**Linear motor positioning stage with height adjustment**

**Who needs it and why**
- Labs that inspect wafers and align optics scan a sample under a fixed microscope, then refocus.
- They need one compact unit: a linear motor stage with a small motorised lift on top.

**What it must do**
- Scan 140 mm at a steady 250 mm/s with a 4 kg payload, centred.
- Push 20 N steadily and 80 N in short bursts, without force ripple.
- Position to ±1 µm after error mapping.
- Raise the payload by at least 4 mm and hold it without power.
- Put less than 10 W of heat into the stage at 20 N.
- If control is lost, steady thrust from one end of travel to the other must break nothing.

**Size and mass**
- At mid-travel, without cables: 290 x 150 x 100 mm at most.
- 7 kg at most, without payload.
- Carried by hand, also on end, without the carriage sliding.

**Fits to**
- Optical table: M6 threads on a 25 mm grid.
- Payload fixtures: M4 on a 25 mm grid.
- Existing driver: 48 V, 5 A peak.
- Sockets on the stage: D-sub 9 male (motor), D-sub 9 female (limits), D-sub 15 male (position). On the lift: high-density D-sub 15 male.

**Surroundings**
- Clean-room air at 18 to 22 °C, no vacuum. Wiped with isopropanol. Debris must stay off the sample.

**Business**
- 300 a year.
- Parts and labour: €3,000 each.
- Made by a small precision machine shop. Dedicated tooling is limited to €20,000 in total, and one fitter builds each stage in a day.

---

**Turning the scan into travel and thrust**

The payload is 4 kg. I allow 1.5 kg for the lift and 2.5 kg for the carriage with its moving motor parts, so 8 kg moves. At 80 N that accelerates at 10 m/s², and 250 mm/s is reached in 0.25² / (2 × 10) = 3.1 mm. I give each end 10 mm for run-up and settling, which makes the working travel 160 mm.

**A motor that neither cogs nor pulls on the guides**

An iron-core motor needs only one row of magnets, but it cogs. With 0.74 T over the four poles that face its core it would also pull the carriage down with about 0.5 kN, against a moving weight of 80 N. I choose flat ironless coils between two facing magnet rows. The pull then stays inside a steel U.

Either half could move. Moving coils would save about a kilogram, but their cable would flex at every scan and their heat would sit under the sample. The coils therefore stay on the base and the magnets travel.

Three coils at 27 mm pitch span four poles of 20.25 mm and measure 79 mm overall. To cover them over 160 mm of travel the track must be 239 mm long. Twelve poles with 16 mm magnets give 238.75 mm. That sets the length of base and carriage at 250 mm.

Each coil is 5.5 mm thick with 0.5 mm of air on either side, so the yoke plates stand 13.5 mm apart. With N52 magnets of about 1.43 T the gap field is 1.43 × 7 / 13.5 = 0.74 T. Half a magnet's flux returns through 3.5 mm of steel at 0.74 × 8 / 3.5 = 1.7 T. The plates attract each other with about 1.5 kN, which bends their open edges in by about 0.07 mm and leaves 0.43 mm of air there.

The cost aim decides the yoke's form: two flat mild-steel plates and a sawn bar, ground and screwed together, instead of a U milled from solid.

**Getting the heat out sideways**

I estimate 21 N/A, so 80 N takes 3.8 A. With 60% copper in the coils, 20 N makes about 8 W of heat cold and 9 W at 60 °C. The coils' end turns sit 10 mm deep in a groove of an aluminium bar screwed to the base. Glass-epoxy liners of 0.25 mm insulate them. Epoxy potting fills the rest, and a thermistor lies against each coil.

**Straight travel in 8 mm of height**

Recirculating ball guides are cheap, but balls entering and leaving the load zone disturb the path, which matters at ±1 µm. Crossed rollers of 3 mm avoid that. Four identical rails, 8 mm high, form the two guides. They are sawn from drawn 100Cr6 profile, hardened and ground. One rail design used four times keeps the grinding set-ups few.

At 80 mm off centre, fixed and moving rails overlap by 170 mm, and the 164 mm cage still fits between them. A cage can creep, so each carries an 18-tooth brass pinion between a fixed and a moving rack, which forces it to travel half as far as the carriage. Ten set screws in the rear wall push one rail inward across a 0.3 mm gap to remove play.

**Stopping when control fails**

Software stops the carriage at 80 mm, optical sensors trip at 81 mm, and a polyurethane bumper meets a stop screw at 83 mm. Braking from 250 mm/s takes 3.1 mm, so a sensor trip at full speed ends in the bumper. The carriage arrives with 0.09 J, which the bumper must be proven to absorb. A runaway at 20 N over 166 mm brings 3.3 J. The bumper hooks round an abutment on the base, which also shields the read head.

**Lifting inside 55 mm**

The linear stage is 45 mm high, so 55 mm remains. An upright motor needs 4 mm of base plate, 38 mm of motor, an 8 mm nut, 5 mm of travel and a 6 mm top: 61 mm. It doesn't fit.

I lay the motor flat and let it push a wedge. At 5 degrees, 4 mm of lift needs 46 mm of wedge travel; at 10 degrees it needs 23 mm. I take 10 degrees and 28 mm between the limit sensors, which gives 4.9 mm. One turn of the M4 screw lifts 0.7 × tan 10° = 0.12 mm. The thread's slope is 0.7 / (π × 3.55) = 0.063, below the usual friction of greased bronze on steel, so it holds without power. A second nut, sprung away with 13 N, takes up the thread's play.

The lift moves only to refocus, so cost decides its guides: catalogue size 7 ball guides instead of more crossed rollers. Two level rails carry the wedge, two sloped ones carry the table, and an upright one stops the table from following the wedge.

**Shapes for a small machine shop**

Base, carriage, lift base and wedge are milled from 7075 plate; the table, coil bar and small uprights are 6061. All are anodised. Milling asks for round inside corners, and for rail seats and their shoulders to be cut in one set-up. End plates, cover strips, bumper and shipping lock are cut by laser, so each has one thickness. Tooling money goes mainly into small moulds for the cages, racks and rack clamps. Rollers, magnets, encoder, ball guides, lift motor, connectors and screws are bought.

**An order one fitter can follow**

The coil unit, read head, limit board, bumper and wiring go into the open base. The yoke is screwed up bare, and the magnets then slide in from its open side. Carriage, track, cages and all four rails are joined on the bench, where the pinions can be timed in plain view. The pack slides into the base endwise. Preload is set, and the fixed rails are bolted through holes in the carriage deck, moving the carriage from hole to hole.

The lift is built separately. Its table is screwed to the front blocks, and ground shims fill the measured gap at the rear ones. Four M4 bolts under the cover strips fix it to the carriage.

**Check against the brief**

*Travel:* met, 160 mm, of which about 154 mm remains after run-up and braking. Speed, thrust and smoothness are to be tested.

*±1 µm:* missed over 18 to 22 °C as drawn. Mapped at 20 °C, a glass scale is off by 8 × 10⁻⁶ × 2 × 80 mm = 1.3 µm at the ends of travel. A temperature sensor for correction must be added. Then it is to be tested, with a 20 µm scale and a mapped error.

*Lift:* met, 4.9 mm between sensors. Raising and holding 4 kg is to be tested.

*Heat:* not shown. 9 W warm, plus the read head's 0.5 W, nears 10 W. The winding must be worked out, then tested.

*Runaway:* to be tested, once the bumper's peak force is known and the stop screws and the lift motor's 45 N thrust bearings are checked against it.

*Size:* met. It is 261 mm long over connectors and screw heads, 133 mm wide over the lift table, and 87 mm high at the lift's upper stop.

*Mass:* met, about 6 kg by estimate (4 kg moving, 2 kg fixed), against 7 kg.

*Carrying:* met. A strap locks carriage to base at mid-travel, at about 109 MPa with 80 N, twice the moving weight without payload. Its 5052-H32 yields at about 190 MPa.

*Interfaces:* met for threads and sockets. Eight M6 clearance holes lie on the 25 mm grid, M4 threads on the same pitch are in the table, and all four sockets are fitted. The driver's 5 A should cover the estimated 3.8 A, which is to be tested. Its 48 V must be checked against the winding's resistance.

*Cost and tooling:* not costed; quotes are needed before release. Flat yoke parts, a common rail and catalogue lift guides serve them. The one-day build is to be tested.

*Cleanliness:* to be tested. All rubbing parts lie below the sample, but the roller guides have neither seals nor wipers, so the rails need regular wiping and fresh grease. Isopropanol spares the anodised faces, but can run through the table's open threads onto the lift's guides; these threads need plugs.

Other weak spots remain. Unpowered, the carriage slides freely. The lift's cable rides on the carriage and the installer must guide it. The position socket lies under the magnet track and takes only a slim hood, 14 mm thick. Payload screws may enter the table by 8 mm at most.

design.py (build123d, millimetres) builds the pieces and their assembly, and ends with product, the parts list, where each made piece names the folder of its shop programs. Its other words: bodies: what moves as one, the first standing still; joins: how the copies of a body hold; joints: a tree, each at 0 in the pose drawn; after: joints that move first; stops: copies that meet at the end of a range; loops: pins that close a linkage; couples: gears, screws, belts and cables; springs: their two ends; cables: drawn only; order: each copy with the way it comes from, and how far; show: about six seconds of the product at work; stands: false if it is held, hung or bolted down; mounted: what a wall, door or bench holds; along: threaded on before the wire is fixed; planet: wheels on a carrier; in_place: wound, tied or threaded where it sits; carries: the load of its use; yearly: how many are made in a year; spec: the ratings, loads, sizes and flows of such a product; harnesses: wires and cables with their ends, holds and runs, cut to length. Part 1 of 2:

FILE: design.py
"""Linear motor stage of 160 mm travel, carrying a wedge lift."""
from itertools import product as grid
from math import acos, cos, degrees, dist, pi, radians, sqrt, tan
from typing import NamedTuple

from build123d import *

UP, DOWN, RIGHT, LEFT, BACK, FRONT = (0, 0, 1), (0, 0, -1), (1, 0, 0), (-1, 0, 0), (0, 1, 0), (0, -1, 0)
ABOVE, BELOW = (Align.CENTER, Align.CENTER, Align.MIN), (Align.CENTER, Align.CENTER, Align.MAX)
CUT = Mode.SUBTRACT
PITCH = {2: 0.4, 2.5: 0.45, 3: 0.5, 4: 0.7, 5: 0.8, 6: 1}
CLEAR = {2: 2.4, 2.5: 2.9, 3: 3.4, 4: 4.5, 6: 6.6}
HEAD_ROOM = {2: 4.2, 3: 6, 4: 8, 6: 11}
SINK = {2.5: 4.8, 3: 6.7}


class Holes(NamedTuple):
    """A pattern of like holes: their mouths, and the way these face."""
    name: str
    points: list
    out: tuple
    d: float
    depth: float
    tapped: bool = False
    through: bool = False
    counterbore: tuple = ()
    countersink: float = 0
    reamed: bool = False

    def places(self, rise=0):
        return [Plane(Vector(p) + Vector(self.out) * rise, z_dir=self.out).location for p in self.points]

    def seats(self):
        return self.places(-self.counterbore[1] if self.counterbore else 0)


def pm(*sizes):
    return sorted({s * size for size in sizes for s in (-1, 1)})


def row(count, pitch):
    return [(i - (count - 1) / 2) * pitch for i in range(count)]


def at(*axes):
    return list(grid(*[a if isinstance(a, list) else [a] for a in axes]))


def threads(name, points, out, m, depth, through=False):
    return Holes(name, points, out, m, depth, True, through)


def screw_holes(name, points, out, m, depth, sunk=0, countersunk=False):
    return Holes(name, points, out, CLEAR[m], depth, False, True, (HEAD_ROOM[m], sunk) if sunk else (), SINK[m] if countersunk else 0)


# Linear stage; heights are from the mounting face
LENGTH, WIDTH, HEIGHT = 250, 125, 45
STROKE, POSE = 166, 73
WALL_Y, WALL_Z, SEAT_Y, SEAT_Z, LEDGE_Y, LEDGE_Z, FLOOR_Z = 58, 37.5, 50, 28.5, 25.5, 17.5, 11.5
RELIEF_Y, RELIEF, PRELOAD_GAP, PRELOAD_L = 32.5, 0.5, 0.3, 4
LIP, DECK, RIB, LAND_Y, CHANNEL_Y = 6.5, 6, 14, 48, 24.5  # the carriage's section
PLUG_AT, PLUG_D, PLUG_HEAD, PLUG_DISH, SCALLOP_D = (-95.5, 17.5), 15.5, 1, (10, 3), 20
PLUG_HOLE, PLUG_SHANK, PLUG_L = 12, 12.1, 6  # a knurled press fit
LABEL_AT, LABEL_SIDE, LABEL_T = (-110, 11.5), 23, 0.2

# Size 3 crossed roller guides; y is from the plane of the rollers
GUIDE_Y, RAIL_FACE, RAIL_BACK, RAIL_H, RAIL_HOLE_Y, RAIL_PITCH = 49, 0.7, 9, 8, 5.5, 25
GUIDE_Z = SEAT_Z + RAIL_H / 2
LAND = HEIGHT - SEAT_Z - RAIL_H
RAIL_XS = row(10, RAIL_PITCH)
CLAMP_X = RAIL_XS[-1]
ROLLER_D, ROLLER_L, ROLLER_PITCH = 3, 2.8, 5
VEE, VEE_RELIEF_W, VEE_RELIEF_Y = ROLLER_D / sqrt(2), 0.5, 2.3
CAGE_L, CAGE_H, CAGE_T, PINION_ROOM = 164, 7, 1, 11
WINDOW, LIP_H, LIP_T = (3.2, 4.2), 0.2, 0.2  # a roller is 4.1 over its edges
BRIDGE_L, BRIDGE_Y, AXLE_D = 15, 1.5, 2.8
ROLLER_XS = pm(*[BRIDGE_L / 2 + 2 + i * ROLLER_PITCH for i in range(15)])
MODULE, TEETH, PRESSURE_ANGLE, BACKLASH, PINION_T, PINION_BORE = 0.5, 18, 20, 0.05, 1, 3
PINION_R, PINION_SEAT = MODULE * TEETH / 2, PINION_T / 2 + 0.1
RACK_TEETH, RACK_H, RACK_Y = 136, 2, (-0.5, 0.8, 2.5)  # y: open side, shroud, back
TONGUE_L, TONGUE_H, TONGUE_PLAY = 3.5, 1.2, 0.15
CLAMP_L, CLAMP_W, CLAMP_BORE = 10, 9, 4.7
RAIL_SUNK, SPIGOT_D, SPIGOT_L, SMALL_HEAD = 3.1, 6.1, 3, 4.5
RACK_END = RACK_TEETH * pi * MODULE / 2

# Ironless motor: three fixed coils span four poles of the moving track
POLES, POLE_PITCH, MAGNET, AIR_GAP = 12, 20.25, (16, 35, 3.5), 0.5
YOKE_L, YOKE_W, YOKE_T, YOKE_Z, SPINE_W = 244, 48, 3.5, 15.5, 8
COIL_EYE, COIL_EYE_R, COIL_BUILD, COIL_T, COIL_Y = (3, 26), 1, 11, 5.5, -11.5
COIL_XS = row(3, POLE_PITCH * 4 / 3)
SPINE_H, SPINE_Y, SPINE_XS = COIL_T + 2 * (AIR_GAP + MAGNET[2]), 19.5, row(10, 25)
COIL_Z = YOKE_Z + YOKE_T + SPINE_H / 2
TRACK_TOP = 2 * COIL_Z - YOKE_Z
BAR_L, BAR_BACK, BAR_STEP, BAR_GROOVE, BAR_FLANGE, BAR_JAW, POTTING_EDGE = 86, -48, -39.5, -37.5, 4.5, 1.5, 14.5
LINER_T, LINER_PROUD = 0.25, 0.5
BAR_FOOT, GROOVE_TOP = LEDGE_Z - COIL_Z, COIL_T / 2 + LINER_T
LEAD_Y, LEAD_SLOT, THERMISTOR, THERMISTOR_SUNK = -28.5, 3.6, (2, 5), 3
THERMISTOR_XS = [x - COIL_EYE[0] / 2 - COIL_BUILD for x in COIL_XS]  # each bead lies against the corner of its coil
THERMISTOR_Z = THERMISTOR_SUNK - (THERMISTOR[1] + COIL_T) / 2

# End plates of the track; heights are from the carriage's top
PLATE_T, PLATE_TOP, PLATE_LOW, LEG_Y, LEG_LOW, PLATE_R = 1.5, -3, -16, 15.5, -27, 3  # they pass the coils while a bumper gives
PLATE_SCREW_Y, PLATE_SCREW_Z, LEG_SCREW_Z = 20, -6.5, -22

# Feedback, stops and wiring
SCALE, SCALE_Y, SCALE_SUNK = (180, 8, 1.5), 30, 0.5
HEAD, HEAD_FOOT, HEAD_SCREW_Y, HEAD_GAP, OUTLET = (22, 13.5, 16), 2.5, 36, 0.5, (10, 6, 9)
BOARD, BOARD_R, BOARD_Z, BOARD_PLUG_Y, LIMIT_AT, WASHER_T = (88, 24, 1.6), 3.5, 10, -4, 81, 0.3
SENSOR_X = YOKE_L / 2 - LIMIT_AT
ABUTMENT_X, ABUTMENT_Y, NOSE_L, NOSE_W, BUMPER_T, BUMPER_PLAY = 16, 43.5, 15, 12, 8, 0.3
STOP_Y, STOP_D, SLEEVE_L = 34.5, 10, 6
STOP_X = ABUTMENT_X + NOSE_L + (STOP_D + STROKE) / 2
LOCK_AT, LOCK_W, LOCK_T, LOCK_LOW, LOCK_HIGH = (75, -36), 10, 4, (-56, 25), (-44, 41)  # where the lock is stowed; y and z of its screws in use
LOCK_SPAN = dist(LOCK_LOW, LOCK_HIGH)
TROUGH_W, TROUGH_Z, TROUGH_Y, LEADS_Y, CABLE_Y, WIRE_Z = 9, 4.5, 21, -26, 22.5, 7.2
CROSSING_X, BAY_X, BAY_Z, BAY_R, EARTH_AT, LUG_T = 82, 107, 2, 5.5, (20, -17, 7.5), 0.8
DSUB = {9: (30.8, 25, 16.9), 15: (39.1, 33.3, 25.2)}  # IEC 60807 D-sub: flange, screw centres, shell
DSUB_FLANGE, DSUB_BACK, JACK_WALL = 1, 7, 2.5
# y, z, pins. Motor and limit plugs lie beside the magnet track, with hoods up to 18 thick; the encoder's slim one, 14 thick, lies under it
SOCKETS = MOTOR_SOCKET, ENCODER_SOCKET, LIMIT_SOCKET = (-41, 9, 9), (0, 7.5, 15), (41, 9, 9)
COVER_X, COVER_T, COVER_PLAY = 45, 1.5, 0.3
CLIPS = [(53, -TROUGH_Y), (97, -TROUGH_Y), (20, CABLE_Y), (73, 0), (92, 0)]

# Lift; heights are from the carriage's top
LIFT_X, TABLE_L, TABLE_W, TABLE_R, TABLE_LOW, TABLE_TOP = 3, 163, 133, 10, 4.5, 40
TABLE_WALL, END_WALL, CEILING, CAVITY_R = 11, 10, 34, 6.5
SHIM_T = 1  # ground to the gap that is measured between the rear blocks and their wall
CAVITY_X, CAVITY_YS = TABLE_L / 2 - END_WALL, (TABLE_WALL - TABLE_W / 2, TABLE_W / 2 - TABLE_WALL + SHIM_T)
NICHE_X, NICHE_W, NICHE_TOP, NOTCH_W, NOTCH_TOP = -8, 16, 36, 46, 24.5
STRIP_L, STRIP_W, STRIP_T, STRIP_R, STRIP_Y, STRIP_RECESS, STRIP_PLAY = 109, 15.5, 1.5, 6, 38.5, 2, 0.2
STRIP_SCREWS = [(-40.5, -4.5), (9, 3.5), (40.5, -4.5)]
RECESS_AT, RECESS, RECESS_R = (16, 13.5), (11, 16, 2), 3.5
SLOPE, SLOPE_Z, SLOPE_BLOCKS, SLOPE_RAIL_SHIFT, WEDGE_RANGE = 10, 19.5, 29, 5, (-20, 10)
RISE = tan(radians(SLOPE))
BALL_RAIL, BALL_RAIL_XS, BALL_RAIL_GRIP = (110, 7, 4.8), row(7, 15), 2.5  # size 7 miniature ball guide
BLOCK_L, BLOCK_W, BLOCK_H, BLOCK_LOW, BLOCK_HOLES = 22.5, 17, 8, 1.5, at(pm(4), pm(6))
BLOCK_FACE, BLOCK_THREAD, BLOCK_GRIP = 13.5, 2.5, 4
SOLE_T, SOLE_X, SOLE_Y, UPRIGHT_T = 4, 64, 44, 8
LEVEL_Y, LEVEL_BLOCKS, SHOULDER, SHOULDER_W = 24, [-20, 26], 1, 3  # each long rail lies against a milled shoulder
SHOULDER_Y = LEVEL_Y + BALL_RAIL[1] / 2
SOLE_LANES = [pm(SHOULDER_Y), *[(s * (SHOULDER_Y + SHOULDER_W), s * (SOLE_Y + 1)) for s in (-1, 1)]]
UPRIGHT_Y, UPRIGHT_SCREWS, UPRIGHT_L, UPRIGHT_Z, UPRIGHT_BLOCK_Z = -10, [8.5, 26.5], 28, 19, 18
POST_W, POST_H, POST_X = 32, 22, -CAVITY_X + BLOCK_H + UPRIGHT_T / 2
WEDGE_X, WEDGE_Y, WEDGE_LOW, WEDGE_TOP, CHEEK = (-43, 55), -CAVITY_YS[0] - BLOCK_H, 5, 29.5, 6
WEDGE_SEAT, WEDGE_FACE, CHEEK_Y = SOLE_T + BLOCK_H, SLOPE_Z + BALL_RAIL[1] / 2, WEDGE_Y - CHEEK
KEEL_Z, KEEL_YS = 10.5, (BLOCK_W / 2 - LEVEL_Y, 15)  # the front blocks lie against the keel
WEB_X, MOTOR_BAY_Y, WEB_R = (POST_X + UPRIGHT_T / 2 - WEDGE_RANGE[0], -20), 13.5, 4.5
AXIS_Z, LEAD_SCREW, LEAD_SCREW_L, LEAD_SCREW_ROOM, NUT, NUT_SCREW_Y = 17, 4, 60, 6, (8, 17, 10), 6
PRELOAD_NUT, SPRING_SEAT = (6, 2 * MOTOR_BAY_Y - 0.3, NUT[2]), (7.2, 1.5)
SPRING_D, SPRING_WIRE, SPRING_L, SPRING_FREE = 7, 0.8, 7, 10.5
SPRING_X = WEB_X[1] + NUT[0] - SPRING_SEAT[1]
PRELOAD_NUT_X = SPRING_X + SPRING_L - SPRING_SEAT[1] + PRELOAD_NUT[0]
STEPPER_W, STEPPER_L, STEPPER_PILOT, STEPPER_HOLES, STEPPER_THREAD = 20, 38, (15, 1.5), 8, 2.5  # NEMA 8
BRACKET_W, BRACKET_H, BRACKET_X = 22, 23.5, PRELOAD_NUT_X + WEDGE_RANGE[1] + UPRIGHT_T / 2
PANEL_W, PANEL_H, PANEL_X, PANEL_WINDOW = 44, 16, TABLE_L / 2 - DSUB_FLANGE - UPRIGHT_T / 2, (20, 11.4, 2.5)
FLAG, FLAG_X, LIFT_BOARD, LIFT_LIMIT_AT = (30.5, 28, 0.5), WEB_X[0] + 0.5, (40, 24, 1.6), 14  # the limits trip 1 mm before the wedge's stops
LIFT_BOARD_X, LIFT_SENSOR_X = FLAG_X + (FLAG[0] + sum(WEDGE_RANGE)) / 2, FLAG[0] / 2 - LIFT_LIMIT_AT
BOLT_X, BOLT_Y = 48, 37.5
LIFT_BOLTS = at(pm(BOLT_X), pm(BOLT_Y))

SLOPED_RAILS = [Pos(0, s * WEDGE_Y, SLOPE_Z) * Rot(0, SLOPE, 0) * Rot(-s * 90, 0, 0) for s in (-1, 1)]
SLOPED_BLOCKS = [[rail * Pos(x) for x in pm(SLOPE_BLOCKS)] for rail in SLOPED_RAILS]

# Holes
RAIL_HOLES = screw_holes("rail screws", at(RAIL_XS, RAIL_HOLE_Y, RAIL_H / 2), UP, 3, RAIL_H, RAIL_SUNK)
BAR_SCREWS = screw_holes("bar screws", at(row(4, 22), -43.5, BAR_FOOT + BAR_FLANGE), UP, 3, BAR_FLANGE)
PRELOAD = threads("preload screws", at(RAIL_XS, WIDTH / 2, GUIDE_Z), BACK, 3, WIDTH / 2 - WALL_Y - PRELOAD_GAP, True)
JACKS = threads("jack screws", [(LENGTH / 2, y + d, z) for y, z, pins in SOCKETS for d in pm(DSUB[pins][1] / 2)], RIGHT, 3, 5)
HEAD_SCREWS = threads("read head", at(pm(6), HEAD_SCREW_Y, FLOOR_Z), UP, 2, 4.5)
BOARD_HOLES, LIFT_BOARD_HOLES = at(pm(27), 0), [(-16, 0), (15, -6)]
BOARD_SCREWS = threads("limit board", [(x, y, BOARD_Z - WASHER_T) for x, y in BOARD_HOLES], UP, 2, 5)
COVER_SCREWS = threads("wire cover", at([68, 100], pm(10), FLOOR_Z), UP, 2.5, 4.5)
COVER_HOLES = screw_holes("cover screws", [(x, y, COVER_T) for x, y, _ in COVER_SCREWS.points], UP, 2.5, COVER_T, countersunk=True)
EARTH = threads("earth", [EARTH_AT], UP, 3, EARTH_AT[2] - RELIEF, True)
LOCK_STOWED = threads("stowed lock", [(LOCK_AT[0] + x, LOCK_AT[1], LEDGE_Z) for x in pm(LOCK_SPAN / 2)], UP, 4, 7.5)
BASE_LOCK = threads("shipping lock", [(LENGTH / 2, *LOCK_LOW)], RIGHT, 4, 7.2)
CARRIAGE_LOCK = threads("shipping lock", [(LENGTH / 2, LOCK_HIGH[0], LOCK_HIGH[1] - HEIGHT)], RIGHT, 4, 7.2)
BASE_HOLES = [
    screw_holes("table bolts", at(pm(50, 100), pm(37.5), LEDGE_Z), UP, 6, LEDGE_Z, 7),  # M6 on the 25 mm optical table grid
    threads("fixed rails", at(RAIL_XS, pm(GUIDE_Y + RAIL_HOLE_Y), SEAT_Z), UP, 3, 6),
    threads("coil bar", [(x, y, LEDGE_Z) for x, y, _ in BAR_SCREWS.points], UP, 3, 6.5),
    Holes("floor plug", [(*PLUG_AT, FLOOR_Z)], UP, PLUG_HOLE, FLOOR_Z, through=True, reamed=True),
    Holes("tooling hole", at(-75, -20, FLOOR_Z), UP, 3, 4),
    PRELOAD, JACKS, HEAD_SCREWS, BOARD_SCREWS, COVER_SCREWS, EARTH, LOCK_STOWED, BASE_LOCK]
TRACK_SCREWS = screw_holes("magnet track", at(pm(7.5), [-16.5, 13.5], 0), UP, 3, HEIGHT - TRACK_TOP, 6)
STOPS = threads("stops", at(pm(STOP_X), STOP_Y, -RIB), DOWN, 6, 10)
PLATE_SCREWS = [threads("end plate", at(s * LENGTH / 2, pm(PLATE_SCREW_Y), PLATE_SCREW_Z), (s, 0, 0), 3, 6) for s in (-1, 1)]
CARRIAGE_HOLES = [  # the top takes screws 6 deep at most
    threads("cross stage", at(pm(37.5, 50), pm(50), 0), UP, 6, LAND, True),
    threads("payload", at(pm(25), pm(25), 0), UP, 4, DECK),
    threads("lift", [(LIFT_X + x, y, 0) for x, y in LIFT_BOLTS], UP, 4, 7.5),
    Holes("key way to the read head screws", at(0, HEAD_SCREW_Y, 0), UP, 2.5, RIB, through=True),
    Holes("way to the fixed rails' screws", at(row(3, RAIL_PITCH), pm(GUIDE_Y + RAIL_HOLE_Y), 0), UP, 6.5, DECK, through=True),
    threads("moving rails", at(RAIL_XS, pm(GUIDE_Y - RAIL_HOLE_Y), -LAND), DOWN, 3, 6),
    TRACK_SCREWS, STOPS, CARRIAGE_LOCK, *PLATE_SCREWS]
YOKE_SCREWS = screw_holes("spine screws", at(SPINE_XS, SPINE_Y, 0), DOWN, 3, YOKE_T, countersunk=True)
YOKE_HOLES = [YOKE_SCREWS, threads("magnet track", TRACK_SCREWS.points, DOWN, 3, YOKE_T, True)]
LEG_SCREWS = [threads("end plate", at(s * LENGTH / 2, 0, HEIGHT + LEG_SCREW_Z - COIL_Z), (s, 0, 0), 4, 6) for s in (-1, 1)]
SPINE_HOLES = [threads("yoke plates", at(SPINE_XS, 0, SPINE_H / 2), UP, 3, SPINE_H, True), *LEG_SCREWS]

SIDE_SCREWS = [screw_holes("sloped blocks", [tuple((b * Pos(x, y, BLOCK_H + TABLE_WALL)).position) for b in blocks for x, y in BLOCK_HOLES],
                           out, 2, TABLE_WALL, 3) for blocks, out in zip(SLOPED_BLOCKS, (FRONT, BACK))]
END_SCREWS = screw_holes("upright rail", at(-TABLE_L / 2, UPRIGHT_Y, UPRIGHT_SCREWS), LEFT, 3, END_WALL, 4)
STRIP_THREADS = threads("cover strips", [(x, s * (STRIP_Y + y), TABLE_TOP - STRIP_RECESS) for s in (-1, 1) for x, y in STRIP_SCREWS],
                        UP, 2.5, TABLE_TOP - STRIP_RECESS - CEILING, True)
TOP_M4 = at(pm(37.5), pm(0, 25)) + at(pm(12.5), row(5, 12.5)) + at(25, pm(25, 50)) + at(17, pm(28)) + at(-31, 0)
TOP_M3 = at([-30, 20], pm(12.5)) + at([-17.5, 7.5], pm(25))
TABLE_HOLES = [  # the top takes screws 8 deep
    threads("payload", [(x, y, TABLE_TOP) for x, y in TOP_M4], UP, 4, TABLE_TOP - CEILING, True),
    threads("payload", [(x, y, TABLE_TOP) for x, y in TOP_M3], UP, 3, TABLE_TOP - CEILING, True),
    threads("end row", at(-75, pm(25, 50), TABLE_TOP), UP, 4, 8),
    Holes("way to the lift bolts", [(x, y, TABLE_TOP - STRIP_RECESS) for x, y in LIFT_BOLTS], UP, HEAD_ROOM[4], STRIP_THREADS.depth, through=True),
    STRIP_THREADS, END_SCREWS, *SIDE_SCREWS]
POST_FEET, BRACKET_FEET, PANEL_FEET = [threads("foot", at(0, ys, 0), DOWN, 3, 5) for ys in (row(4, 8), pm(4), pm(18))]
POST_AT, BRACKET_AT, PANEL_AT = (POST_X, UPRIGHT_Y, SOLE_T), (BRACKET_X, 0, SOLE_T), (PANEL_X, 0, SOLE_T)
UPRIGHTS = [(POST_AT, POST_FEET), (PANEL_AT, PANEL_FEET), (BRACKET_AT, BRACKET_FEET)]
FOOT_SCREWS = screw_holes("uprights", [(x, y + p[1], 0) for (x, y, _), feet in UPRIGHTS for p in feet.points], DOWN, 3, SOLE_T, countersunk=True)
SOLE_BOLTS = screw_holes("lift bolts", [(x, y, SOLE_T) for x, y in LIFT_BOLTS], UP, 4, SOLE_T)
LEVEL_SCREWS = threads("level rails", at(BALL_RAIL_XS, pm(LEVEL_Y), SOLE_T), UP, 2, SOLE_T, True)
LIFT_BOARD_SCREWS = threads("lift board", [(LIFT_BOARD_X + x, y, SOLE_T) for x, y in LIFT_BOARD_HOLES], UP, 2, SOLE_T, True)
SOLE_HOLES = [FOOT_SCREWS, SOLE_BOLTS, LEVEL_SCREWS, LIFT_BOARD_SCREWS]
SLOPE_SCREWS = [threads("sloped rail", [tuple((rail * Pos(x + SLOPE_RAIL_SHIFT)).position) for x in BALL_RAIL_XS], out, 2, 4.1)
                for rail, out in zip(SLOPED_RAILS, (FRONT, BACK))]
WEDGE_SCREWS = screw_holes("level blocks", [(bx + x, by + y, WEDGE_TOP) for bx, by in at(LEVEL_BLOCKS, pm(LEVEL_Y)) for x, y in BLOCK_HOLES],
                           UP, 2, WEDGE_TOP - WEDGE_SEAT, WEDGE_TOP - WEDGE_SEAT - BLOCK_GRIP)
NUT_SCREWS = screw_holes("nut screws", at(WEB_X[0], pm(NUT_SCREW_Y), AXIS_Z), LEFT, 2, WEB_X[1] - WEB_X[0], 10.5)
FLAG_HOLES = at(8, pm(11.5))
FLAG_SCREWS = threads("limit flag", [(FLAG_X + x, y, KEEL_Z) for x, y in FLAG_HOLES], DOWN, 2, 5.2)
WEDGE_HOLES = [Holes("lead screw", at(WEB_X[0], 0, AXIS_Z), LEFT, LEAD_SCREW_ROOM, NUT_SCREWS.depth, through=True),
               NUT_SCREWS, WEDGE_SCREWS, FLAG_SCREWS, *SLOPE_SCREWS]
NUT_THREAD, PRELOAD_THREAD = [Holes("lead screw", at(t, 0, 0), RIGHT, LEAD_SCREW, t, True, True, SPRING_SEAT) for t in (NUT[0], PRELOAD_NUT[0])]
NUT_HOLES = [threads("nut screws", at(NUT[0], pm(NUT_SCREW_Y), 0), RIGHT, 2, NUT[0], True), NUT_THREAD]
POST_SCREWS = screw_holes("upright block", [(UPRIGHT_T / 2, y, UPRIGHT_BLOCK_Z - SOLE_T + z) for z, y in BLOCK_HOLES], RIGHT, 2, UPRIGHT_T, UPRIGHT_T - BLOCK_GRIP)
STEPPER_SCREWS = screw_holes("motor screws", at(-UPRIGHT_T / 2, pm(STEPPER_HOLES), [AXIS_Z - SOLE_T + z for z in pm(STEPPER_HOLES)]), LEFT, 2, UPRIGHT_T)
BRACKET_HOLES = [Holes("motor pilot", at(UPRIGHT_T / 2, 0, AXIS_Z - SOLE_T), RIGHT, LEAD_SCREW_ROOM, UPRIGHT_T, through=True,
                       counterbore=[size + 0.2 for size in STEPPER_PILOT]), STEPPER_SCREWS, BRACKET_FEET]
PANEL_JACKS = threads("jack screws", at(UPRIGHT_T / 2, pm(DSUB[9][1] / 2), PANEL_H / 2), RIGHT, 3, UPRIGHT_T, True)


def span(u0, u1, v0, v1, r=0, mode=Mode.ADD):
    """A rectangle of the open sketch, given by its edges."""
    with Locations(((u0 + u1) / 2, (v0 + v1) / 2)):
        return RectangleRounded(abs(u1 - u0), abs(v1 - v0), r, mode=mode) if r else Rectangle(abs(u1 - u0), abs(v1 - v0), mode=mode)


def drill(*patterns):
    """Cuts hole patterns in the open part; a blind thread is drilled two pitches deeper."""
    for holes in patterns:
        with Locations(*holes.places()):
            Cylinder(holes.d / 2, holes.depth, align=BELOW, mode=CUT)
            if holes.tapped and not holes.through:
                Cylinder((holes.d - PITCH[holes.d]) / 2, holes.depth + 2 * PITCH[holes.d], align=BELOW, mode=CUT)
            if holes.counterbore:
                Cylinder(holes.counterbore[0] / 2, holes.counterbore[1], align=BELOW, mode=CUT)
            if holes.countersink:
                Cone(holes.d / 2, holes.countersink / 2, (holes.countersink - holes.d) / 2, align=BELOW, mode=CUT)


def troughs():
    """Ways for the wires, below the moving magnet track"""
    end = BAY_X + TROUGH_W / 2
    ways = [[(THERMISTOR_XS[0] - 2, LEADS_Y), (34, LEADS_Y), (44, -TROUGH_Y), (end, -TROUGH_Y), (end, MOTOR_SOCKET[0])],
            [(-OUTLET[0] / 2, CABLE_Y), (30, CABLE_Y), (64, 0), (end, 0)],
            [(BOARD[0] / 2, BOARD_PLUG_Y), (50, BOARD_PLUG_Y - 2), (62, -TROUGH_Y)],
            [(CROSSING_X, -TROUGH_Y), (CROSSING_X, TROUGH_Y), (end, TROUGH_Y), (end, LIMIT_SOCKET[0])]]
    with BuildSketch() as plan:
        for way in ways:
            for a, b in zip(way, way[1:]):
                SlotCenterPoint((Vector(a) + Vector(b)) / 2, b, TROUGH_W)
    return plan.sketch


def bays():
    """Room behind the three connectors"""
    with BuildSketch() as plan:
        for y, z, pins in SOCKETS:
            half = DSUB[pins][1] / 2 - JACK_WALL
            span(BAY_X, LENGTH / 2 + 8, y - half, y + half, BAY_R)
    return plan.sketch


def patch(*edges):
    with BuildSketch() as plan:
        span(*edges)
    return plan.sketch


def base_pockets():
    """Name, plan and floor. The read head lies against the back of its well, clear of the ends, which take the bumper's load"""
    x, y, z = EARTH_AT
    r = TROUGH_W / 2
    return [("well for the read head", patch(*pm(HEAD[0] / 2 + HEAD_GAP), LEDGE_Y - TROUGH_W, LEDGE_Y + HEAD[1], r), FLOOR_Z),
            ("board pocket", patch(*pm(BOARD[0] / 2 + 1), *pm(BOARD[1] / 2 + 1), r), BOARD_Z - WASHER_T),
            ("seat of the earth lug", patch(x - r, x + 24, -TROUGH_Y - r, y + r, r), z),
            ("seat of the wire cover", patch(BAY_X, LENGTH / 2 + 8, *pm(LIMIT_SOCKET[0] + DSUB[9][1] / 2 - JACK_WALL), BAY_R), FLOOR_Z),
            ("connector bay", bays(), BAY_Z), ("wire trough", troughs(), TROUGH_Z)]


def make_base():
    pockets = base_pockets()
    with BuildPart() as base:
        with BuildSketch(Plane.YZ):
            span(*pm(WIDTH / 2), 0, WALL_Z)
            span(-WALL_Y, WALL_Y + PRELOAD_GAP, SEAT_Z, WALL_Z, mode=CUT)
            span(*pm(SEAT_Y), LEDGE_Z, SEAT_Z, mode=CUT)
            span(*pm(LEDGE_Y), FLOOR_Z, LEDGE_Z, mode=CUT)
            span(*pm(RELIEF_Y), 0, RELIEF, mode=CUT)
        extrude(amount=LENGTH / 2, both=True)
        with BuildSketch(Plane.XY.offset(LEDGE_Z)):
            span(*pm(ABUTMENT_X), LEDGE_Y, ABUTMENT_Y)
        extrude(amount=BUMPER_T)
        for _, plan, floor in pockets:
            extrude(Pos(0, 0, floor) * plan, SEAT_Z - floor, UP, mode=CUT)
        with Locations((*PLUG_AT, FLOOR_Z)):
            Cylinder(SCALLOP_D / 2, LEDGE_Z - FLOOR_Z, align=ABOVE, mode=CUT)
        drill(*BASE_HOLES)
    return base.part


def scale_seat():
    """Its rear edge sets the scale parallel to the rails"""
    return patch(*pm(SCALE[0] / 2 + 5), CHANNEL_Y - 5, SCALE_Y + SCALE[1] / 2, 4.5)


def make_carriage():
    seat = scale_seat()
    with BuildPart() as carriage:
        with BuildSketch(Plane.YZ):
            span(*pm(WIDTH / 2), -LIP, 0)
            span(*pm(WALL_Y), -LIP, -DECK, mode=CUT)
            span(*pm(LAND_Y), -LAND, 0)
            span(*pm(GUIDE_Y - RAIL_BACK), -RIB, 0)
            span(*pm(CHANNEL_Y), -RIB, TRACK_TOP - HEIGHT, mode=CUT)
        extrude(amount=LENGTH / 2, both=True)
        extrude(Pos(0, 0, -RIB) * seat, SCALE_SUNK, UP, mode=CUT)
        drill(*CARRIAGE_HOLES)
    return carriage.part


def make_rail():
    with BuildPart() as rail:
        with BuildSketch(Plane.YZ):
            span(RAIL_FACE, RAIL_BACK, *pm(RAIL_H / 2))
            Rectangle(ROLLER_D, ROLLER_D, rotation=45, mode=CUT)
            span(0, VEE_RELIEF_Y, *pm(VEE_RELIEF_W / 2), mode=CUT)
        extrude(amount=LENGTH / 2, both=True)
        drill(RAIL_HOLES)
    return rail.part


def make_cage():
    """Each roller snaps into its window, between lips that are staggered for the mould; a bridge inside one V groove carries the pinion's axle."""
    corner = VEE - 0.2
    with BuildPart() as half_window:
        with BuildSketch(Plane.YZ) as section:
            span(-CAGE_T / 2, CAGE_T / 2 - LIP_T, *pm(WINDOW[1] / 2))
            chamfer(section.vertices().group_by(Axis.X)[-1], LIP_H)
            Rectangle(CAGE_T, WINDOW[1] - 2 * LIP_H)
        extrude(amount=WINDOW[0] / 2)
    with BuildPart() as cage:
        with BuildSketch(Plane.XZ):
            RectangleRounded(CAGE_L, CAGE_H, 1)
        extrude(amount=CAGE_T / 2, both=True)
        with Locations(*at(ROLLER_XS, 0)), PolarLocations(0, 2):
            add(half_window.part, mode=CUT)
        with BuildSketch(Plane.YZ):
            Polygon((0, -corner), (BRIDGE_Y, BRIDGE_Y - corner), (BRIDGE_Y, corner - BRIDGE_Y), (0, corner), align=None)
        extrude(amount=BRIDGE_L / 2, both=True)
        Box(PINION_ROOM, 2 * PINION_SEAT, CAGE_H, mode=CUT)
        with BuildSketch(Plane.XZ.offset(-PINION_SEAT)):
            Circle(AXLE_D / 2)
        extrude(amount=PINION_SEAT + CAGE_T / 2)
    return cage.part


def make_pinion():
    def flank(r, side):
        roll, angle = acos(min(1, PINION_R * cos(radians(PRESSURE_ANGLE)) / r)), radians(PRESSURE_ANGLE)
        half = (pi * MODULE / 2 - BACKLASH) / (2 * PINION_R) + tan(angle) - angle - tan(roll) + roll
        return Vector(r, 0).rotate(Axis.Z, side * degrees(half))

    root, tip = PINION_R - 1.25 * MODULE, PINION_R + MODULE
    with BuildPart() as pinion:
        with BuildSketch(mode=Mode.PRIVATE) as tooth:
            with BuildLine():
                for side in (-1, 1):
                    ThreePointArc(flank(root, side), flank(PINION_R, side), flank(tip, side))
                ThreePointArc(flank(tip, -1), (tip, 0), flank(tip, 1))
                Polyline(flank(root, -1), (root - MODULE, 0), flank(root, 1))
            make_face()
        with BuildSketch():
            Circle(root)
            with PolarLocations(0, TEETH, start_angle=90):
                add(tooth.sketch)
            Circle(PINION_BORE / 2, mode=CUT)
        extrude(amount=PINION_T / 2, both=True)
    return pinion.part


def make_rack():
    """Bonded along its rail, the teeth reaching over the gap; they are open at one side, where the pinion enters."""
    pitch, lean, depth = pi * MODULE, tan(radians(PRESSURE_ANGLE)), 2.25 * MODULE
    mouth = pitch / 2 + BACKLASH + 2 * MODULE * lean
    with BuildPart() as rack:
        with BuildSketch():
            span(*pm(RACK_END), RACK_Y[0], RACK_Y[2])
        extrude(amount=RACK_H)
        with BuildSketch():
            span(*pm(RACK_END + TONGUE_L), RACK_Y[1], RACK_Y[2])
        extrude(amount=TONGUE_H)
        with BuildSketch(Plane.XZ.offset(-RACK_Y[1])):
            with GridLocations(pitch, 0, RACK_TEETH + 1, 1):
                Trapezoid(mouth, depth, 90 - PRESSURE_ANGLE, align=(Align.CENTER, Align.MIN))
        extrude(amount=RACK_Y[1] - RACK_Y[0], mode=CUT)
    return rack.part


def make_rack_clamp(end):
    """Its sleeve is pressed into the rail's last counterbore, round the screw's head; a pocket holds the rack's end down. end: -1 or 1 along the rail."""
    y0, y1, y2 = [y - RAIL_HOLE_Y for y in RACK_Y]
    with BuildPart() as clamp:
        with BuildSketch():
            span(*pm(CLAMP_L / 2), y0, y0 + CLAMP_W, 0.5)
        extrude(amount=RACK_H)
        with BuildSketch():
            span(-end * CLAMP_L / 2, -end * (CLAMP_L / 2 - TONGUE_L), y1 - TONGUE_PLAY, y2 + TONGUE_PLAY)
        extrude(amount=TONGUE_H, mode=CUT)
        Cylinder(SPIGOT_D / 2, SPIGOT_L, align=BELOW)
        chamfer(clamp.edges().sort_by(Axis.Z)[0], 0.2)
        Hole(CLAMP_BORE / 2)
    return clamp.part


def make_yoke_plate():
    with BuildPart() as plate:
        Box(YOKE_L, YOKE_W, YOKE_T, align=ABOVE)
        drill(*YOKE_HOLES)
    return plate.part


def make_yoke_spine():
    with BuildPart() as spine:
        Box(LENGTH, SPINE_W, SPINE_H)
        drill(*SPINE_HOLES)
    return spine.part


def make_end_plate():
    half = YOKE_W / 2
    with BuildPart() as plate:
        with BuildSketch() as outline:
            span(-half, half, PLATE_LOW, PLATE_TOP)
            span(LEG_Y, half, LEG_LOW, PLATE_LOW)
            fillet(outline.vertices().group_by(Axis.Y)[1], 1)
            fillet(outline.vertices().group_by(Axis.Y)[0] + outline.vertices().group_by(Axis.Y)[-1], PLATE_R)
            with Locations(*at(pm(PLATE_SCREW_Y), PLATE_SCREW_Z)):
                Circle(CLEAR[3] / 2, mode=CUT)
            with Locations((SPINE_Y, LEG_SCREW_Z)):
                Circle(CLEAR[4] / 2, mode=CUT)
        extrude(amount=PLATE_T / 2, both=True)
    return plate.part


def make_coil():
    with BuildPart() as coil:
        with BuildSketch():
            RectangleRounded(COIL_EYE[0] + 2 * COIL_BUILD, COIL_EYE[1] + 2 * COIL_BUILD, COIL_EYE_R + COIL_BUILD)
            RectangleRounded(*COIL_EYE, COIL_EYE_R, mode=CUT)
        extrude(amount=COIL_T / 2, both=True)
    return coil.part


def make_coil_potting():
    """Resin round the coils and into the bar's groove; the mould's pins keep the coils' eyes open."""
    with BuildPart() as potting:
        with BuildSketch():
            span(*pm(BAR_L / 2), BAR_GROOVE, POTTING_EDGE)
            with Locations(*at(COIL_XS, COIL_Y)):
                RectangleRounded(COIL_EYE[0] + 2 * COIL_BUILD, COIL_EYE[1] + 2 * COIL_BUILD, COIL_EYE_R + COIL_BUILD, mode=CUT)
        extrude(amount=COIL_T / 2, both=True)
        with BuildSketch(Plane.XY.offset(-COIL_T / 2)):
            for x in THERMISTOR_XS:
                SlotCenterPoint((x + 1.2, LEAD_Y + 0.5), (x, LEAD_Y), THERMISTOR[0])
        extrude(amount=THERMISTOR_SUNK, mode=CUT)
    return potting.part


def lead_slots(width=LEAD_SLOT):
    with BuildSketch() as plan:
        for x in COIL_XS + THERMISTOR_XS:
            SlotCenterPoint((x, -LEDGE_Y), (x, LEAD_Y), width)
    return plan.sketch


def make_groove_liner():
    """Insulates the coils from the bar, and stands proud of its edges at the groove's mouth and the lead slots"""
    slots = lead_slots(LEAD_SLOT - 2 * LINER_PROUD)
    with BuildPart() as liner:
        with BuildSketch():
            span(*pm(BAR_L / 2), BAR_GROOVE, LINER_PROUD - LEDGE_Y)
            add(slots, mode=CUT)
        extrude(amount=LINER_T)
    return liner.part


def make_coil_bar():
    """Grips the coils' end turns and leads their heat into the base."""
    slots = lead_slots()
    with BuildPart() as bar:
        with BuildSketch(Plane.YZ):
            span(BAR_BACK, -LEDGE_Y, BAR_FOOT, BAR_FOOT + BAR_FLANGE)
            span(BAR_STEP, -LEDGE_Y, BAR_FOOT, GROOVE_TOP + BAR_JAW)
            span(BAR_GROOVE, -LEDGE_Y, *pm(GROOVE_TOP), mode=CUT)
        extrude(amount=BAR_L / 2, both=True)
        extrude(slots, -BAR_FOOT, DOWN, mode=CUT)
        drill(BAR_SCREWS)
    return bar.part


def make_board(size, holes):
    with BuildPart() as board:
        with BuildSketch():
            RectangleRounded(*size[:2], BOARD_R)
            with Locations(*holes):
                Circle(CLEAR[2] / 2, mode=CUT)
        extrude(amount=size[2])
    return board.part


def make_bumper():
    """90 Shore A, hooked round the base's abutment."""
    with BuildPart() as bumper:
        with BuildSketch() as outline:
            span(*pm(ABUTMENT_X + NOSE_L), STOP_Y - NOSE_W / 2, STOP_Y + NOSE_W / 2)
            span(*pm(ABUTMENT_X + NOSE_L / 3), STOP_Y, SEAT_Y - BUMPER_PLAY)
            fillet(outline.vertices(), 1)
            span(*pm(ABUTMENT_X), LEDGE_Y, ABUTMENT_Y, mode=CUT)
        extrude(amount=BUMPER_T)
    return bumper.part


def make_wire_cover():
    """Shuts the troughs and the bays with the solder cups, wherever the carriage bares them"""
    with BuildPart() as cover:
        with BuildSketch():
            span(COVER_X, LENGTH / 2, *pm(LEDGE_Y - COVER_PLAY), 2)
            span(BAY_X + COVER_PLAY, LENGTH / 2, *pm(GUIDE_Y), BAY_R)
            span(LENGTH / 2 - DSUB_BACK - COVER_PLAY, LENGTH / 2, *pm(GUIDE_Y), mode=CUT)
            with Locations((COVER_X, BOARD_PLUG_Y - 2)):
                RectangleRounded(18, 12, 3, mode=CUT)
        extrude(amount=COVER_T)
        drill(COVER_HOLES)
    return cover.part


def make_shipping_lock():
    """Screwed across the ends of base and carriage at mid-travel for carrying, and stowed on the front ledge in use"""
    with BuildPart() as lock:
        with BuildSketch():
            SlotCenterToCenter(LOCK_SPAN, LOCK_W)
            with Locations(*at(pm(LOCK_SPAN / 2), 0)):
                Circle(CLEAR[4] / 2, mode=CUT)
        extrude(amount=LOCK_T)
    return lock.part


def make_floor_plug():
    with BuildPart() as plug:
        Cylinder(PLUG_D / 2, PLUG_HEAD, align=BELOW)
        Cylinder(PLUG_SHANK / 2, PLUG_L, align=ABOVE)
        rims = plug.edges().filter_by(GeomType.CIRCLE).sort_by(Axis.Z)
        chamfer([rims[0], rims[-1]], PLUG_HEAD / 2)
        with Locations((0, 0, -PLUG_HEAD)):
            Cone(PLUG_DISH[0] / 2, 0, PLUG_DISH[1], align=ABOVE, mode=CUT)
    return plug.part


def make_warning_label():
    with BuildPart() as label:
        with BuildSketch() as outline:
            RegularPolygon(LABEL_SIDE / sqrt(3), 3, rotation=90)
            fillet(outline.vertices(), 1.2)
        extrude(amount=LABEL_T)
    return label.part


def table_niches():
    """Room over the high ends of the sloped guides."""
    with BuildSketch() as plan:
        for y, inward in zip(CAVITY_YS, (NICHE_W, -NICHE_W)):
            span(-CAVITY_X, NICHE_X, y, y + inward, CAVITY_R)
    return plan.sketch


def make_lift_table():
    """A shell over the lift's works, hung on the sloped blocks by its side screws."""
    niches = table_niches()
    with BuildPart() as table:
        with BuildSketch(Plane.XY.offset(TABLE_LOW)):
            RectangleRounded(TABLE_L, TABLE_W, TABLE_R)
        extrude(amount=TABLE_TOP - TABLE_LOW)
        with BuildSketch():
            span(*pm(CAVITY_X), *CAVITY_YS, CAVITY_R)
        extrude(amount=CEILING, mode=CUT)
        extrude(niches, NICHE_TOP, UP, mode=CUT)
        with BuildSketch():
            span(CAVITY_X, TABLE_L / 2, *pm(NOTCH_W / 2))
        extrude(amount=NOTCH_TOP, mode=CUT)
        with BuildSketch(Plane.XY.offset(TABLE_TOP)):
            with Locations(*at(0, pm(STRIP_Y))):
                RectangleRounded(STRIP_L, STRIP_W, STRIP_R)
        extrude(amount=-STRIP_RECESS, mode=CUT)
        with BuildSketch(Plane.YZ.offset(-TABLE_L / 2)):
            with Locations(RECESS_AT):
                RectangleRounded(*RECESS[:2], RECESS_R)
        extrude(amount=RECESS[2], mode=CUT)
        drill(*TABLE_HOLES)
    return table.part


def strip_holes(side):
    return screw_holes("strip screws", [(x, side * y, STRIP_T) for x, y in STRIP_SCREWS], UP, 2.5, STRIP_T, countersunk=True)


def make_cover_strip(side):
    with BuildPart() as strip:
        with BuildSketch():
            RectangleRounded(STRIP_L - 2 * STRIP_PLAY, STRIP_W - 2 * STRIP_PLAY, STRIP_R - STRIP_PLAY)
        extrude(amount=STRIP_T)
        drill(strip_holes(side))
    return strip.part


def make_lift_base():
    with BuildPart() as sole:
        with BuildSketch() as outline:
            RectangleRounded(2 * SOLE_X, 2 * SOLE_Y, 5)
            span(0, PANEL_X + UPRIGHT_T / 2, *pm(PANEL_W / 2))
            fillet(outline.vertices().sort_by_distance((SOLE_X, 0, 0))[:2], CAVITY_R)
        extrude(amount=SOLE_T + SHOULDER)
        with BuildSketch(Plane.XY.offset(SOLE_T)):
            for sides in SOLE_LANES:
                span(*pm(TABLE_L / 2), *sides)
        extrude(amount=SHOULDER, mode=CUT)
        drill(*SOLE_HOLES)
    return sole.part


def wedge_plan():
    """Bays between the cheeks leave the four lift bolts bare over the whole stroke."""
    with BuildSketch() as plan:
        span(*WEDGE_X, *pm(WEDGE_Y + SHOULDER))
        span(-CAVITY_X, WEB_X[0], *pm(CHEEK_Y), mode=CUT)
        for y in pm(CHEEK_Y - WEB_R):
            SlotCenterPoint((WEDGE_X[0], y), (-BOLT_X - WEDGE_RANGE[0], y), 2 * WEB_R, mode=CUT)
        span(BOLT_X - WEDGE_RANGE[1] - WEB_R, CAVITY_X, *pm(CHEEK_Y), WEB_R, CUT)
        span(WEB_X[1], CAVITY_X, *pm(MOTOR_BAY_Y), WEB_R, CUT)
    return plan.sketch


def make_wedge():
    """Rides on the level blocks; a ledge on each cheek carries a sloped rail and sets its angle"""
    plan = wedge_plan()
    with BuildPart() as wedge:
        extrude(Pos(0, 0, WEDGE_LOW) * plan, WEDGE_TOP - WEDGE_LOW, UP)
        with BuildSketch(Plane.YZ):
            span(*pm(CHEEK_Y), 0, WEDGE_SEAT)
            span(*KEEL_YS, KEEL_Z, WEDGE_SEAT, mode=CUT)
        extrude(amount=CAVITY_X, both=True, mode=CUT)
        with BuildSketch(Plane((0, 0, SLOPE_Z), x_dir=BACK, z_dir=(1, 0, -RISE))):
            for s in (-1, 1):
                span(s * WEDGE_Y, s * TABLE_W / 2, -BALL_RAIL[1] / 2, BALL_RAIL[1])
        extrude(amount=CAVITY_X, both=True, mode=CUT)
        drill(*WEDGE_HOLES)
        split(bisect_by=Plane((0, 0, WEDGE_FACE), z_dir=(RISE, 0, 1)), keep=Keep.BOTTOM)
    return wedge.part


def make_limit_flag():
    """A bright strip under the wedge, for the lift's limit sensors"""
    with BuildPart() as flag:
        with BuildSketch():
            span(0, FLAG[0], *pm(FLAG[1] / 2), 1)
            with Locations(*FLAG_HOLES):
                Circle(CLEAR[2] / 2, mode=CUT)
        extrude(amount=FLAG[2])
    return flag.part


def make_block_shim():
    with BuildPart() as shim:
        with BuildSketch():
            RectangleRounded(BLOCK_FACE, BLOCK_W, 1)
            with Locations(*BLOCK_HOLES):
                Circle(CLEAR[2] / 2, mode=CUT)
        extrude(amount=SHIM_T)
    return shim.part


def make_nut(size, holes):
    """The lead nut is screwed to the wedge. A spring pushes the preload nut away from it, and the wedge's bay keeps that from turning"""
    with BuildPart() as nut:
        Box(*size, align=(Align.MIN, Align.CENTER, Align.CENTER))
        drill(*holes)
    return nut.part


def make_guide_post():
    with BuildPart() as post:
        Box(UPRIGHT_T, POST_W, POST_H, align=ABOVE)
        drill(POST_SCREWS, POST_FEET)
    return post.part


def make_motor_bracket():
    with BuildPart() as bracket:
        Box(UPRIGHT_T, BRACKET_W, BRACKET_H, align=ABOVE)
        drill(*BRACKET_HOLES)
    return bracket.part


def panel_notch():
    """Open at the top, so that the connector goes in with its wires soldered on."""
    return patch(*pm(PANEL_WINDOW[0] / 2), (PANEL_H - PANEL_WINDOW[1]) / 2, PANEL_H + 3, PANEL_WINDOW[2])


def make_connector_panel():
    notch = panel_notch()
    with BuildPart() as panel:
        with BuildSketch(Plane.YZ):
            span(*pm(PANEL_W / 2), 0, PANEL_H)
            add(notch, mode=CUT)
        extrude(amount=UPRIGHT_T / 2, both=True)
        drill(PANEL_JACKS, PANEL_FEET)
    return panel.part


# Bought parts
def make_screw(kind, m, length):
    cap_d, key = {2: (3.8, 1.5), 2.5: (4.5, 2), 3: (5.5, 2.5), 4: (7, 3), 5: (8.5, 4), 6: (10, 5)}[m]
    with BuildPart() as screw:
        Cylinder(m / 2, length, align=BELOW)
        if kind in ("cap", "small head"):
            Cylinder((cap_d if kind == "cap" else SMALL_HEAD) / 2, m, align=ABOVE)
        elif kind == "button":
            Cylinder(0.95 * m, 0.55 * m, align=ABOVE)
            fillet(screw.edges().sort_by(Axis.Z)[-1], 0.45 * m)
        elif kind in ("countersunk", "slotted"):
            Cone(m / 2, SINK[m] / 2, (SINK[m] - m) / 2, align=BELOW)
        with BuildSketch(screw.faces().sort_by(Axis.Z)[-1]):
            if kind == "slotted":
                Rectangle(SINK[m], 0.6)
            else:
                RegularPolygon(key * {"cap": 0.5, "set": 0.3}.get(kind, 0.4), 6, major_radius=False)
        extrude(amount=-m / 4 if kind == "slotted" else -0.4 * m, mode=CUT)
    return screw.part


def make_jack_screw():
    with BuildPart() as screw:
        with BuildSketch():
            RegularPolygon(2.4, 6, major_radius=False)
        extrude(amount=5)
        Cylinder(1.5, 5, align=BELOW)
        with Locations((0, 0, 5)):
            Cylinder(1.2, 4, align=BELOW, mode=CUT)
    return screw.part


def make_dsub(pins, male, dense=False):
    """dense: 15 pins in the shell of 9, which the linear motor's cable can't enter."""
    flange, centres, shell = DSUB[pins]
    contacts = at(row(5, 2.29), row(3, 1.98)) if dense else at(row(pins // 2 + 1, 2.77), 1.42) + at(row(pins // 2, 2.77), -1.42)
    with BuildPart() as dsub:
        with BuildSketch():
            RectangleRounded(flange, 12.5, 1)
            with Locations(*at(pm(centres / 2), 0)):
                Circle(1.6, mode=CUT)
        extrude(amount=DSUB_FLANGE)
        with BuildSketch():
            RectangleRounded(shell + 2.3, 10.6, 2.5)
        extrude(amount=-DSUB_BACK)
        with BuildSketch(Plane.XY.offset(DSUB_FLANGE)) as mouth:
            Trapezoid(shell + 1.6 if male else shell + 0.2, 9.2 if male else 7.9, 80, rotation=180)
            fillet(mouth.vertices(), 2.5)
            if male:
                offset(amount=-0.45, mode=CUT)
            with Locations(*contacts):
                Circle(0.5, mode=Mode.ADD if male else CUT)
        extrude(amount=6)
    return dsub.part


def make_block(size):
    with BuildPart() as block:
        Box(*size, align=ABOVE)
    return block.part


def make_pin(d, length):
    with BuildPart() as pin:
        Cylinder(d / 2, length)
    return pin.part


def make_ring(d, bore, height):
    with BuildPart() as ring:
        Cylinder(d / 2, height, align=ABOVE)
        Hole(bore / 2)
    return ring.part


def make_read_head():
    """Its screened lead leaves along the travel, from an outlet at the side."""
    with BuildPart() as head:
        Box(*HEAD, align=(Align.CENTER, Align.MIN, Align.MIN))
        chamfer(head.edges().filter_by(Axis.Z).group_by(Axis.Y)[-1], 3)
        with Locations((0, CABLE_Y - LEDGE_Y, TROUGH_Z + HEAD_GAP - FLOOR_Z)):
            Box(*OUTLET, align=ABOVE)
        drill(screw_holes("read head", [(x, y - LEDGE_Y, HEAD[2]) for x, y, _ in HEAD_SCREWS.points], UP, 2, HEAD[2], HEAD[2] - HEAD_FOOT))
    return head.part


def make_cable_clip():
    with BuildPart() as clip:
        with BuildSketch(Plane.YZ):
            span(-4, 4, 0, 1.5)
            with Locations((0, WIRE_Z - TROUGH_Z)):
                Circle(2.5)
                Circle(1.6, mode=CUT)
                Rectangle(0.5, 3, align=(Align.CENTER, Align.MIN), mode=CUT)
        extrude(amount=3, both=True)
    return clip.part


def ball_rail_section(play=0):
    with BuildSketch() as section:
        span(*pm(BALL_RAIL[1] / 2 + play), 0, BALL_RAIL[2] + play)
        with Locations(*at(pm(BALL_RAIL[1] / 2), 3.3)):
            Circle(0.7, mode=CUT)
    return section.sketch


def make_ball_rail(length, holes):
    section = ball_rail_section()
    with BuildPart() as rail:
        extrude(Plane.YZ * section, length / 2, both=True)
        drill(holes)
    return rail.part


def make_ball_block():
    way = ball_rail_section(0.3)
    with BuildPart() as block:
        with BuildSketch(Plane.YZ):
            span(*pm(BLOCK_W / 2), BLOCK_LOW, BLOCK_H)
            add(way, mode=CUT)
        extrude(amount=BLOCK_L / 2, both=True)
        drill(Holes("M2 threads", [(x, y, BLOCK_H) for x, y in BLOCK_HOLES], UP, 2, BLOCK_THREAD))
    return block.part


def make_stepper():
    with BuildPart() as motor:
        Box(STEPPER_W, STEPPER_W, STEPPER_L, align=BELOW)
        chamfer(motor.edges().filter_by(Axis.Z), 1)
        Cylinder(STEPPER_PILOT[0] / 2, STEPPER_PILOT[1], align=ABOVE)
        Hole(LEAD_SCREW / 2 + 0.02, STEPPER_L / 2)
        drill(Holes("M2 threads", at(pm(STEPPER_HOLES), pm(STEPPER_HOLES), 0), UP, 2, STEPPER_THREAD))
    return motor.part


if __name__ == "__main__":
    deck, slid, stator = Pos(POSE, 0, HEIGHT), Pos(POSE), Pos(0, 0, COIL_Z)
    lift = deck * Pos(LIFT_X)
    fixed = [Pos(0, -GUIDE_Y, GUIDE_Z) * Rot(0, 0, 180), Pos(0, GUIDE_Y, GUIDE_Z)]
    rails = fixed + [slid * place * Rot(180, 0, 0) for place in fixed]
    cages = [Pos(POSE / 2) * place for place in fixed]
    yokes = [Pos(POSE, 0, YOKE_Z), Pos(POSE, 0, TRACK_TOP) * Rot(0, 180, 0)]
    spine_at = Pos(POSE, SPINE_Y, COIL_Z)
    endwise = Plane.YZ.location
    upright = Pos(-CAVITY_X, UPRIGHT_Y) * Rot(0, 90, 0)
    stepper_at = lift * Pos(BRACKET_X + UPRIGHT_T / 2, 0, AXIS_Z) * Rot(0, -90, 0)
    rail, rack, cage, pinion, yoke, coil = make_rail(), make_rack(), make_cage(), make_pinion(), make_yoke_plate(), make_coil()

    left_clamp, right_clamp, end_plate, liner = make_rack_clamp(-1), make_rack_clamp(1), make_end_plate(), make_groove_liner()
    roller, magnet, clip, washer = make_pin(ROLLER_D, ROLLER_L), make_block(MAGNET), make_cable_clip(), make_ring(5, 2.2, WASHER_T)
    ball_rail = make_ball_rail(BALL_RAIL[0], screw_holes("rail", at(BALL_RAIL_XS, 0, BALL_RAIL[2]), UP, 2, BALL_RAIL[2], BALL_RAIL[2] - BALL_RAIL_GRIP))
    upright_threads = threads("rail", at([UPRIGHT_Z - z for z in UPRIGHT_SCREWS], 0, 0), DOWN, 3, BALL_RAIL[2], True)
    ball_block, shim, jack, sleeve = make_ball_block(), make_block_shim(), make_jack_screw(), make_ring(STOP_D, 6.4, SLEEVE_L)
    m2x5, m2x6, m2x10, m3x10, m4x10, m6x14 = [make_screw("cap", *size) for size in ((2, 5), (2, 6), (2, 10), (3, 10), (4, 10), (6, 14))]
    button3, button4, sunk3 = make_screw("button", 3, 6), make_screw("button", 4, 6), make_screw("countersunk", 3, 8)
    grub, small_head, slotted = make_screw("set", 3, PRELOAD_L), make_screw("small head", 3, 10), make_screw("slotted", 2.5, 5)
    bead = make_pin(*THERMISTOR)
    assembly = Compound(children=[
        Pos() * make_base(),  # Base-1
        deck * make_carriage(),  # Carriage-1
        Pos(*PLUG_AT, FLOOR_Z) * Rot(180, 0, 0) * make_floor_plug(),  # Floor plug-1
        Pos(*LABEL_AT, FLOOR_Z) * make_warning_label(),  # Warning label-1
        *[p * rail for p in rails],  # Rail
        *[p * s * m3x10 for p in rails for s in RAIL_HOLES.seats()[1:-1]],  # Rail screw
        *[p * grub for p in PRELOAD.places(WALL_Y + PRELOAD_L - WIDTH / 2)],  # Preload screw
        *[p * Pos(0, 0, RAIL_H / 2) * rack for p in rails],  # Rack
        *[p * Pos(-CLAMP_X, RAIL_HOLE_Y, RAIL_H / 2) * left_clamp for p in rails],  # Left rack clamp
        *[p * Pos(CLAMP_X, RAIL_HOLE_Y, RAIL_H / 2) * right_clamp for p in rails],  # Right rack clamp
        *[p * Pos(x, RAIL_HOLE_Y, RAIL_H / 2 - RAIL_SUNK) * small_head for p in rails for x in pm(CLAMP_X)],  # Rail end screw
        *[p * cage for p in cages],  # Cage
        *[p * Pos(x) * Rot(45 * (-1) ** i, 0, 0) * roller for p in cages for i, x in enumerate(ROLLER_XS)],  # Roller
        *[Pos(p.position) * Rot(90, 0, degrees(POSE / 2 / PINION_R)) * pinion for p in cages],  # Pinion
        *[p * yoke for p in yokes],  # Yoke plate
        spine_at * make_yoke_spine(),  # Yoke spine-1
        *[p * Pos(x, (MAGNET[1] - YOKE_W) / 2, YOKE_T) * magnet for p in yokes for x in row(POLES, POLE_PITCH)],  # Magnet
        *[p * s * sunk3 for p in yokes for s in YOKE_SCREWS.seats()],  # Yoke screw
        *[deck * s * button3 for s in TRACK_SCREWS.seats()],  # Track screw
        *[deck * Pos(x) * endwise * end_plate for x in pm((LENGTH + PLATE_T) / 2)],  # End plate
        *[deck * s * button3 for holes in PLATE_SCREWS for s in holes.places(PLATE_T)],  # Plate screw
        *[spine_at * s * button4 for holes in LEG_SCREWS for s in holes.places(PLATE_T)],  # Spine screw
        stator * make_coil_bar(),  # Coil bar-1
        *[stator * Pos(0, 0, z) * liner for z in (-GROOVE_TOP, COIL_T / 2)],  # Groove liner
        *[stator * Pos(x, COIL_Y) * coil for x in COIL_XS],  # Coil
        stator * make_coil_potting(),  # Coil potting-1
        *[stator * Pos(x, LEAD_Y, THERMISTOR_Z) * bead for x in THERMISTOR_XS],  # Thermistor
        *[stator * s * m3x10 for s in BAR_SCREWS.seats()],  # Bar screw
        deck * Pos(0, SCALE_Y, SCALE_SUNK - RIB - SCALE[2]) * make_block(SCALE),  # Encoder scale-1
        Pos(0, LEDGE_Y, FLOOR_Z) * make_read_head(),  # Read head-1
        *[s * m2x6 for s in HEAD_SCREWS.places(HEAD_FOOT)],  # Head screw
        Pos(0, 0, BOARD_Z) * make_board(BOARD, BOARD_HOLES),  # Limit board-1
        *[s * washer for s in BOARD_SCREWS.places()],  # Board washer
        *[s * m2x5 for s in BOARD_SCREWS.places(WASHER_T + BOARD[2])],  # Board screw
        Pos(0, 0, LEDGE_Z) * make_bumper(),  # Bumper-1
        *[deck * s * sleeve for s in STOPS.places()],  # Stop sleeve
        *[deck * s * m6x14 for s in STOPS.places(SLEEVE_L)],  # Stop screw
        Pos(LENGTH / 2, *MOTOR_SOCKET[:2]) * endwise * make_dsub(9, True),  # Motor connector-1
        Pos(LENGTH / 2, *LIMIT_SOCKET[:2]) * endwise * make_dsub(9, False),  # Limit connector-1
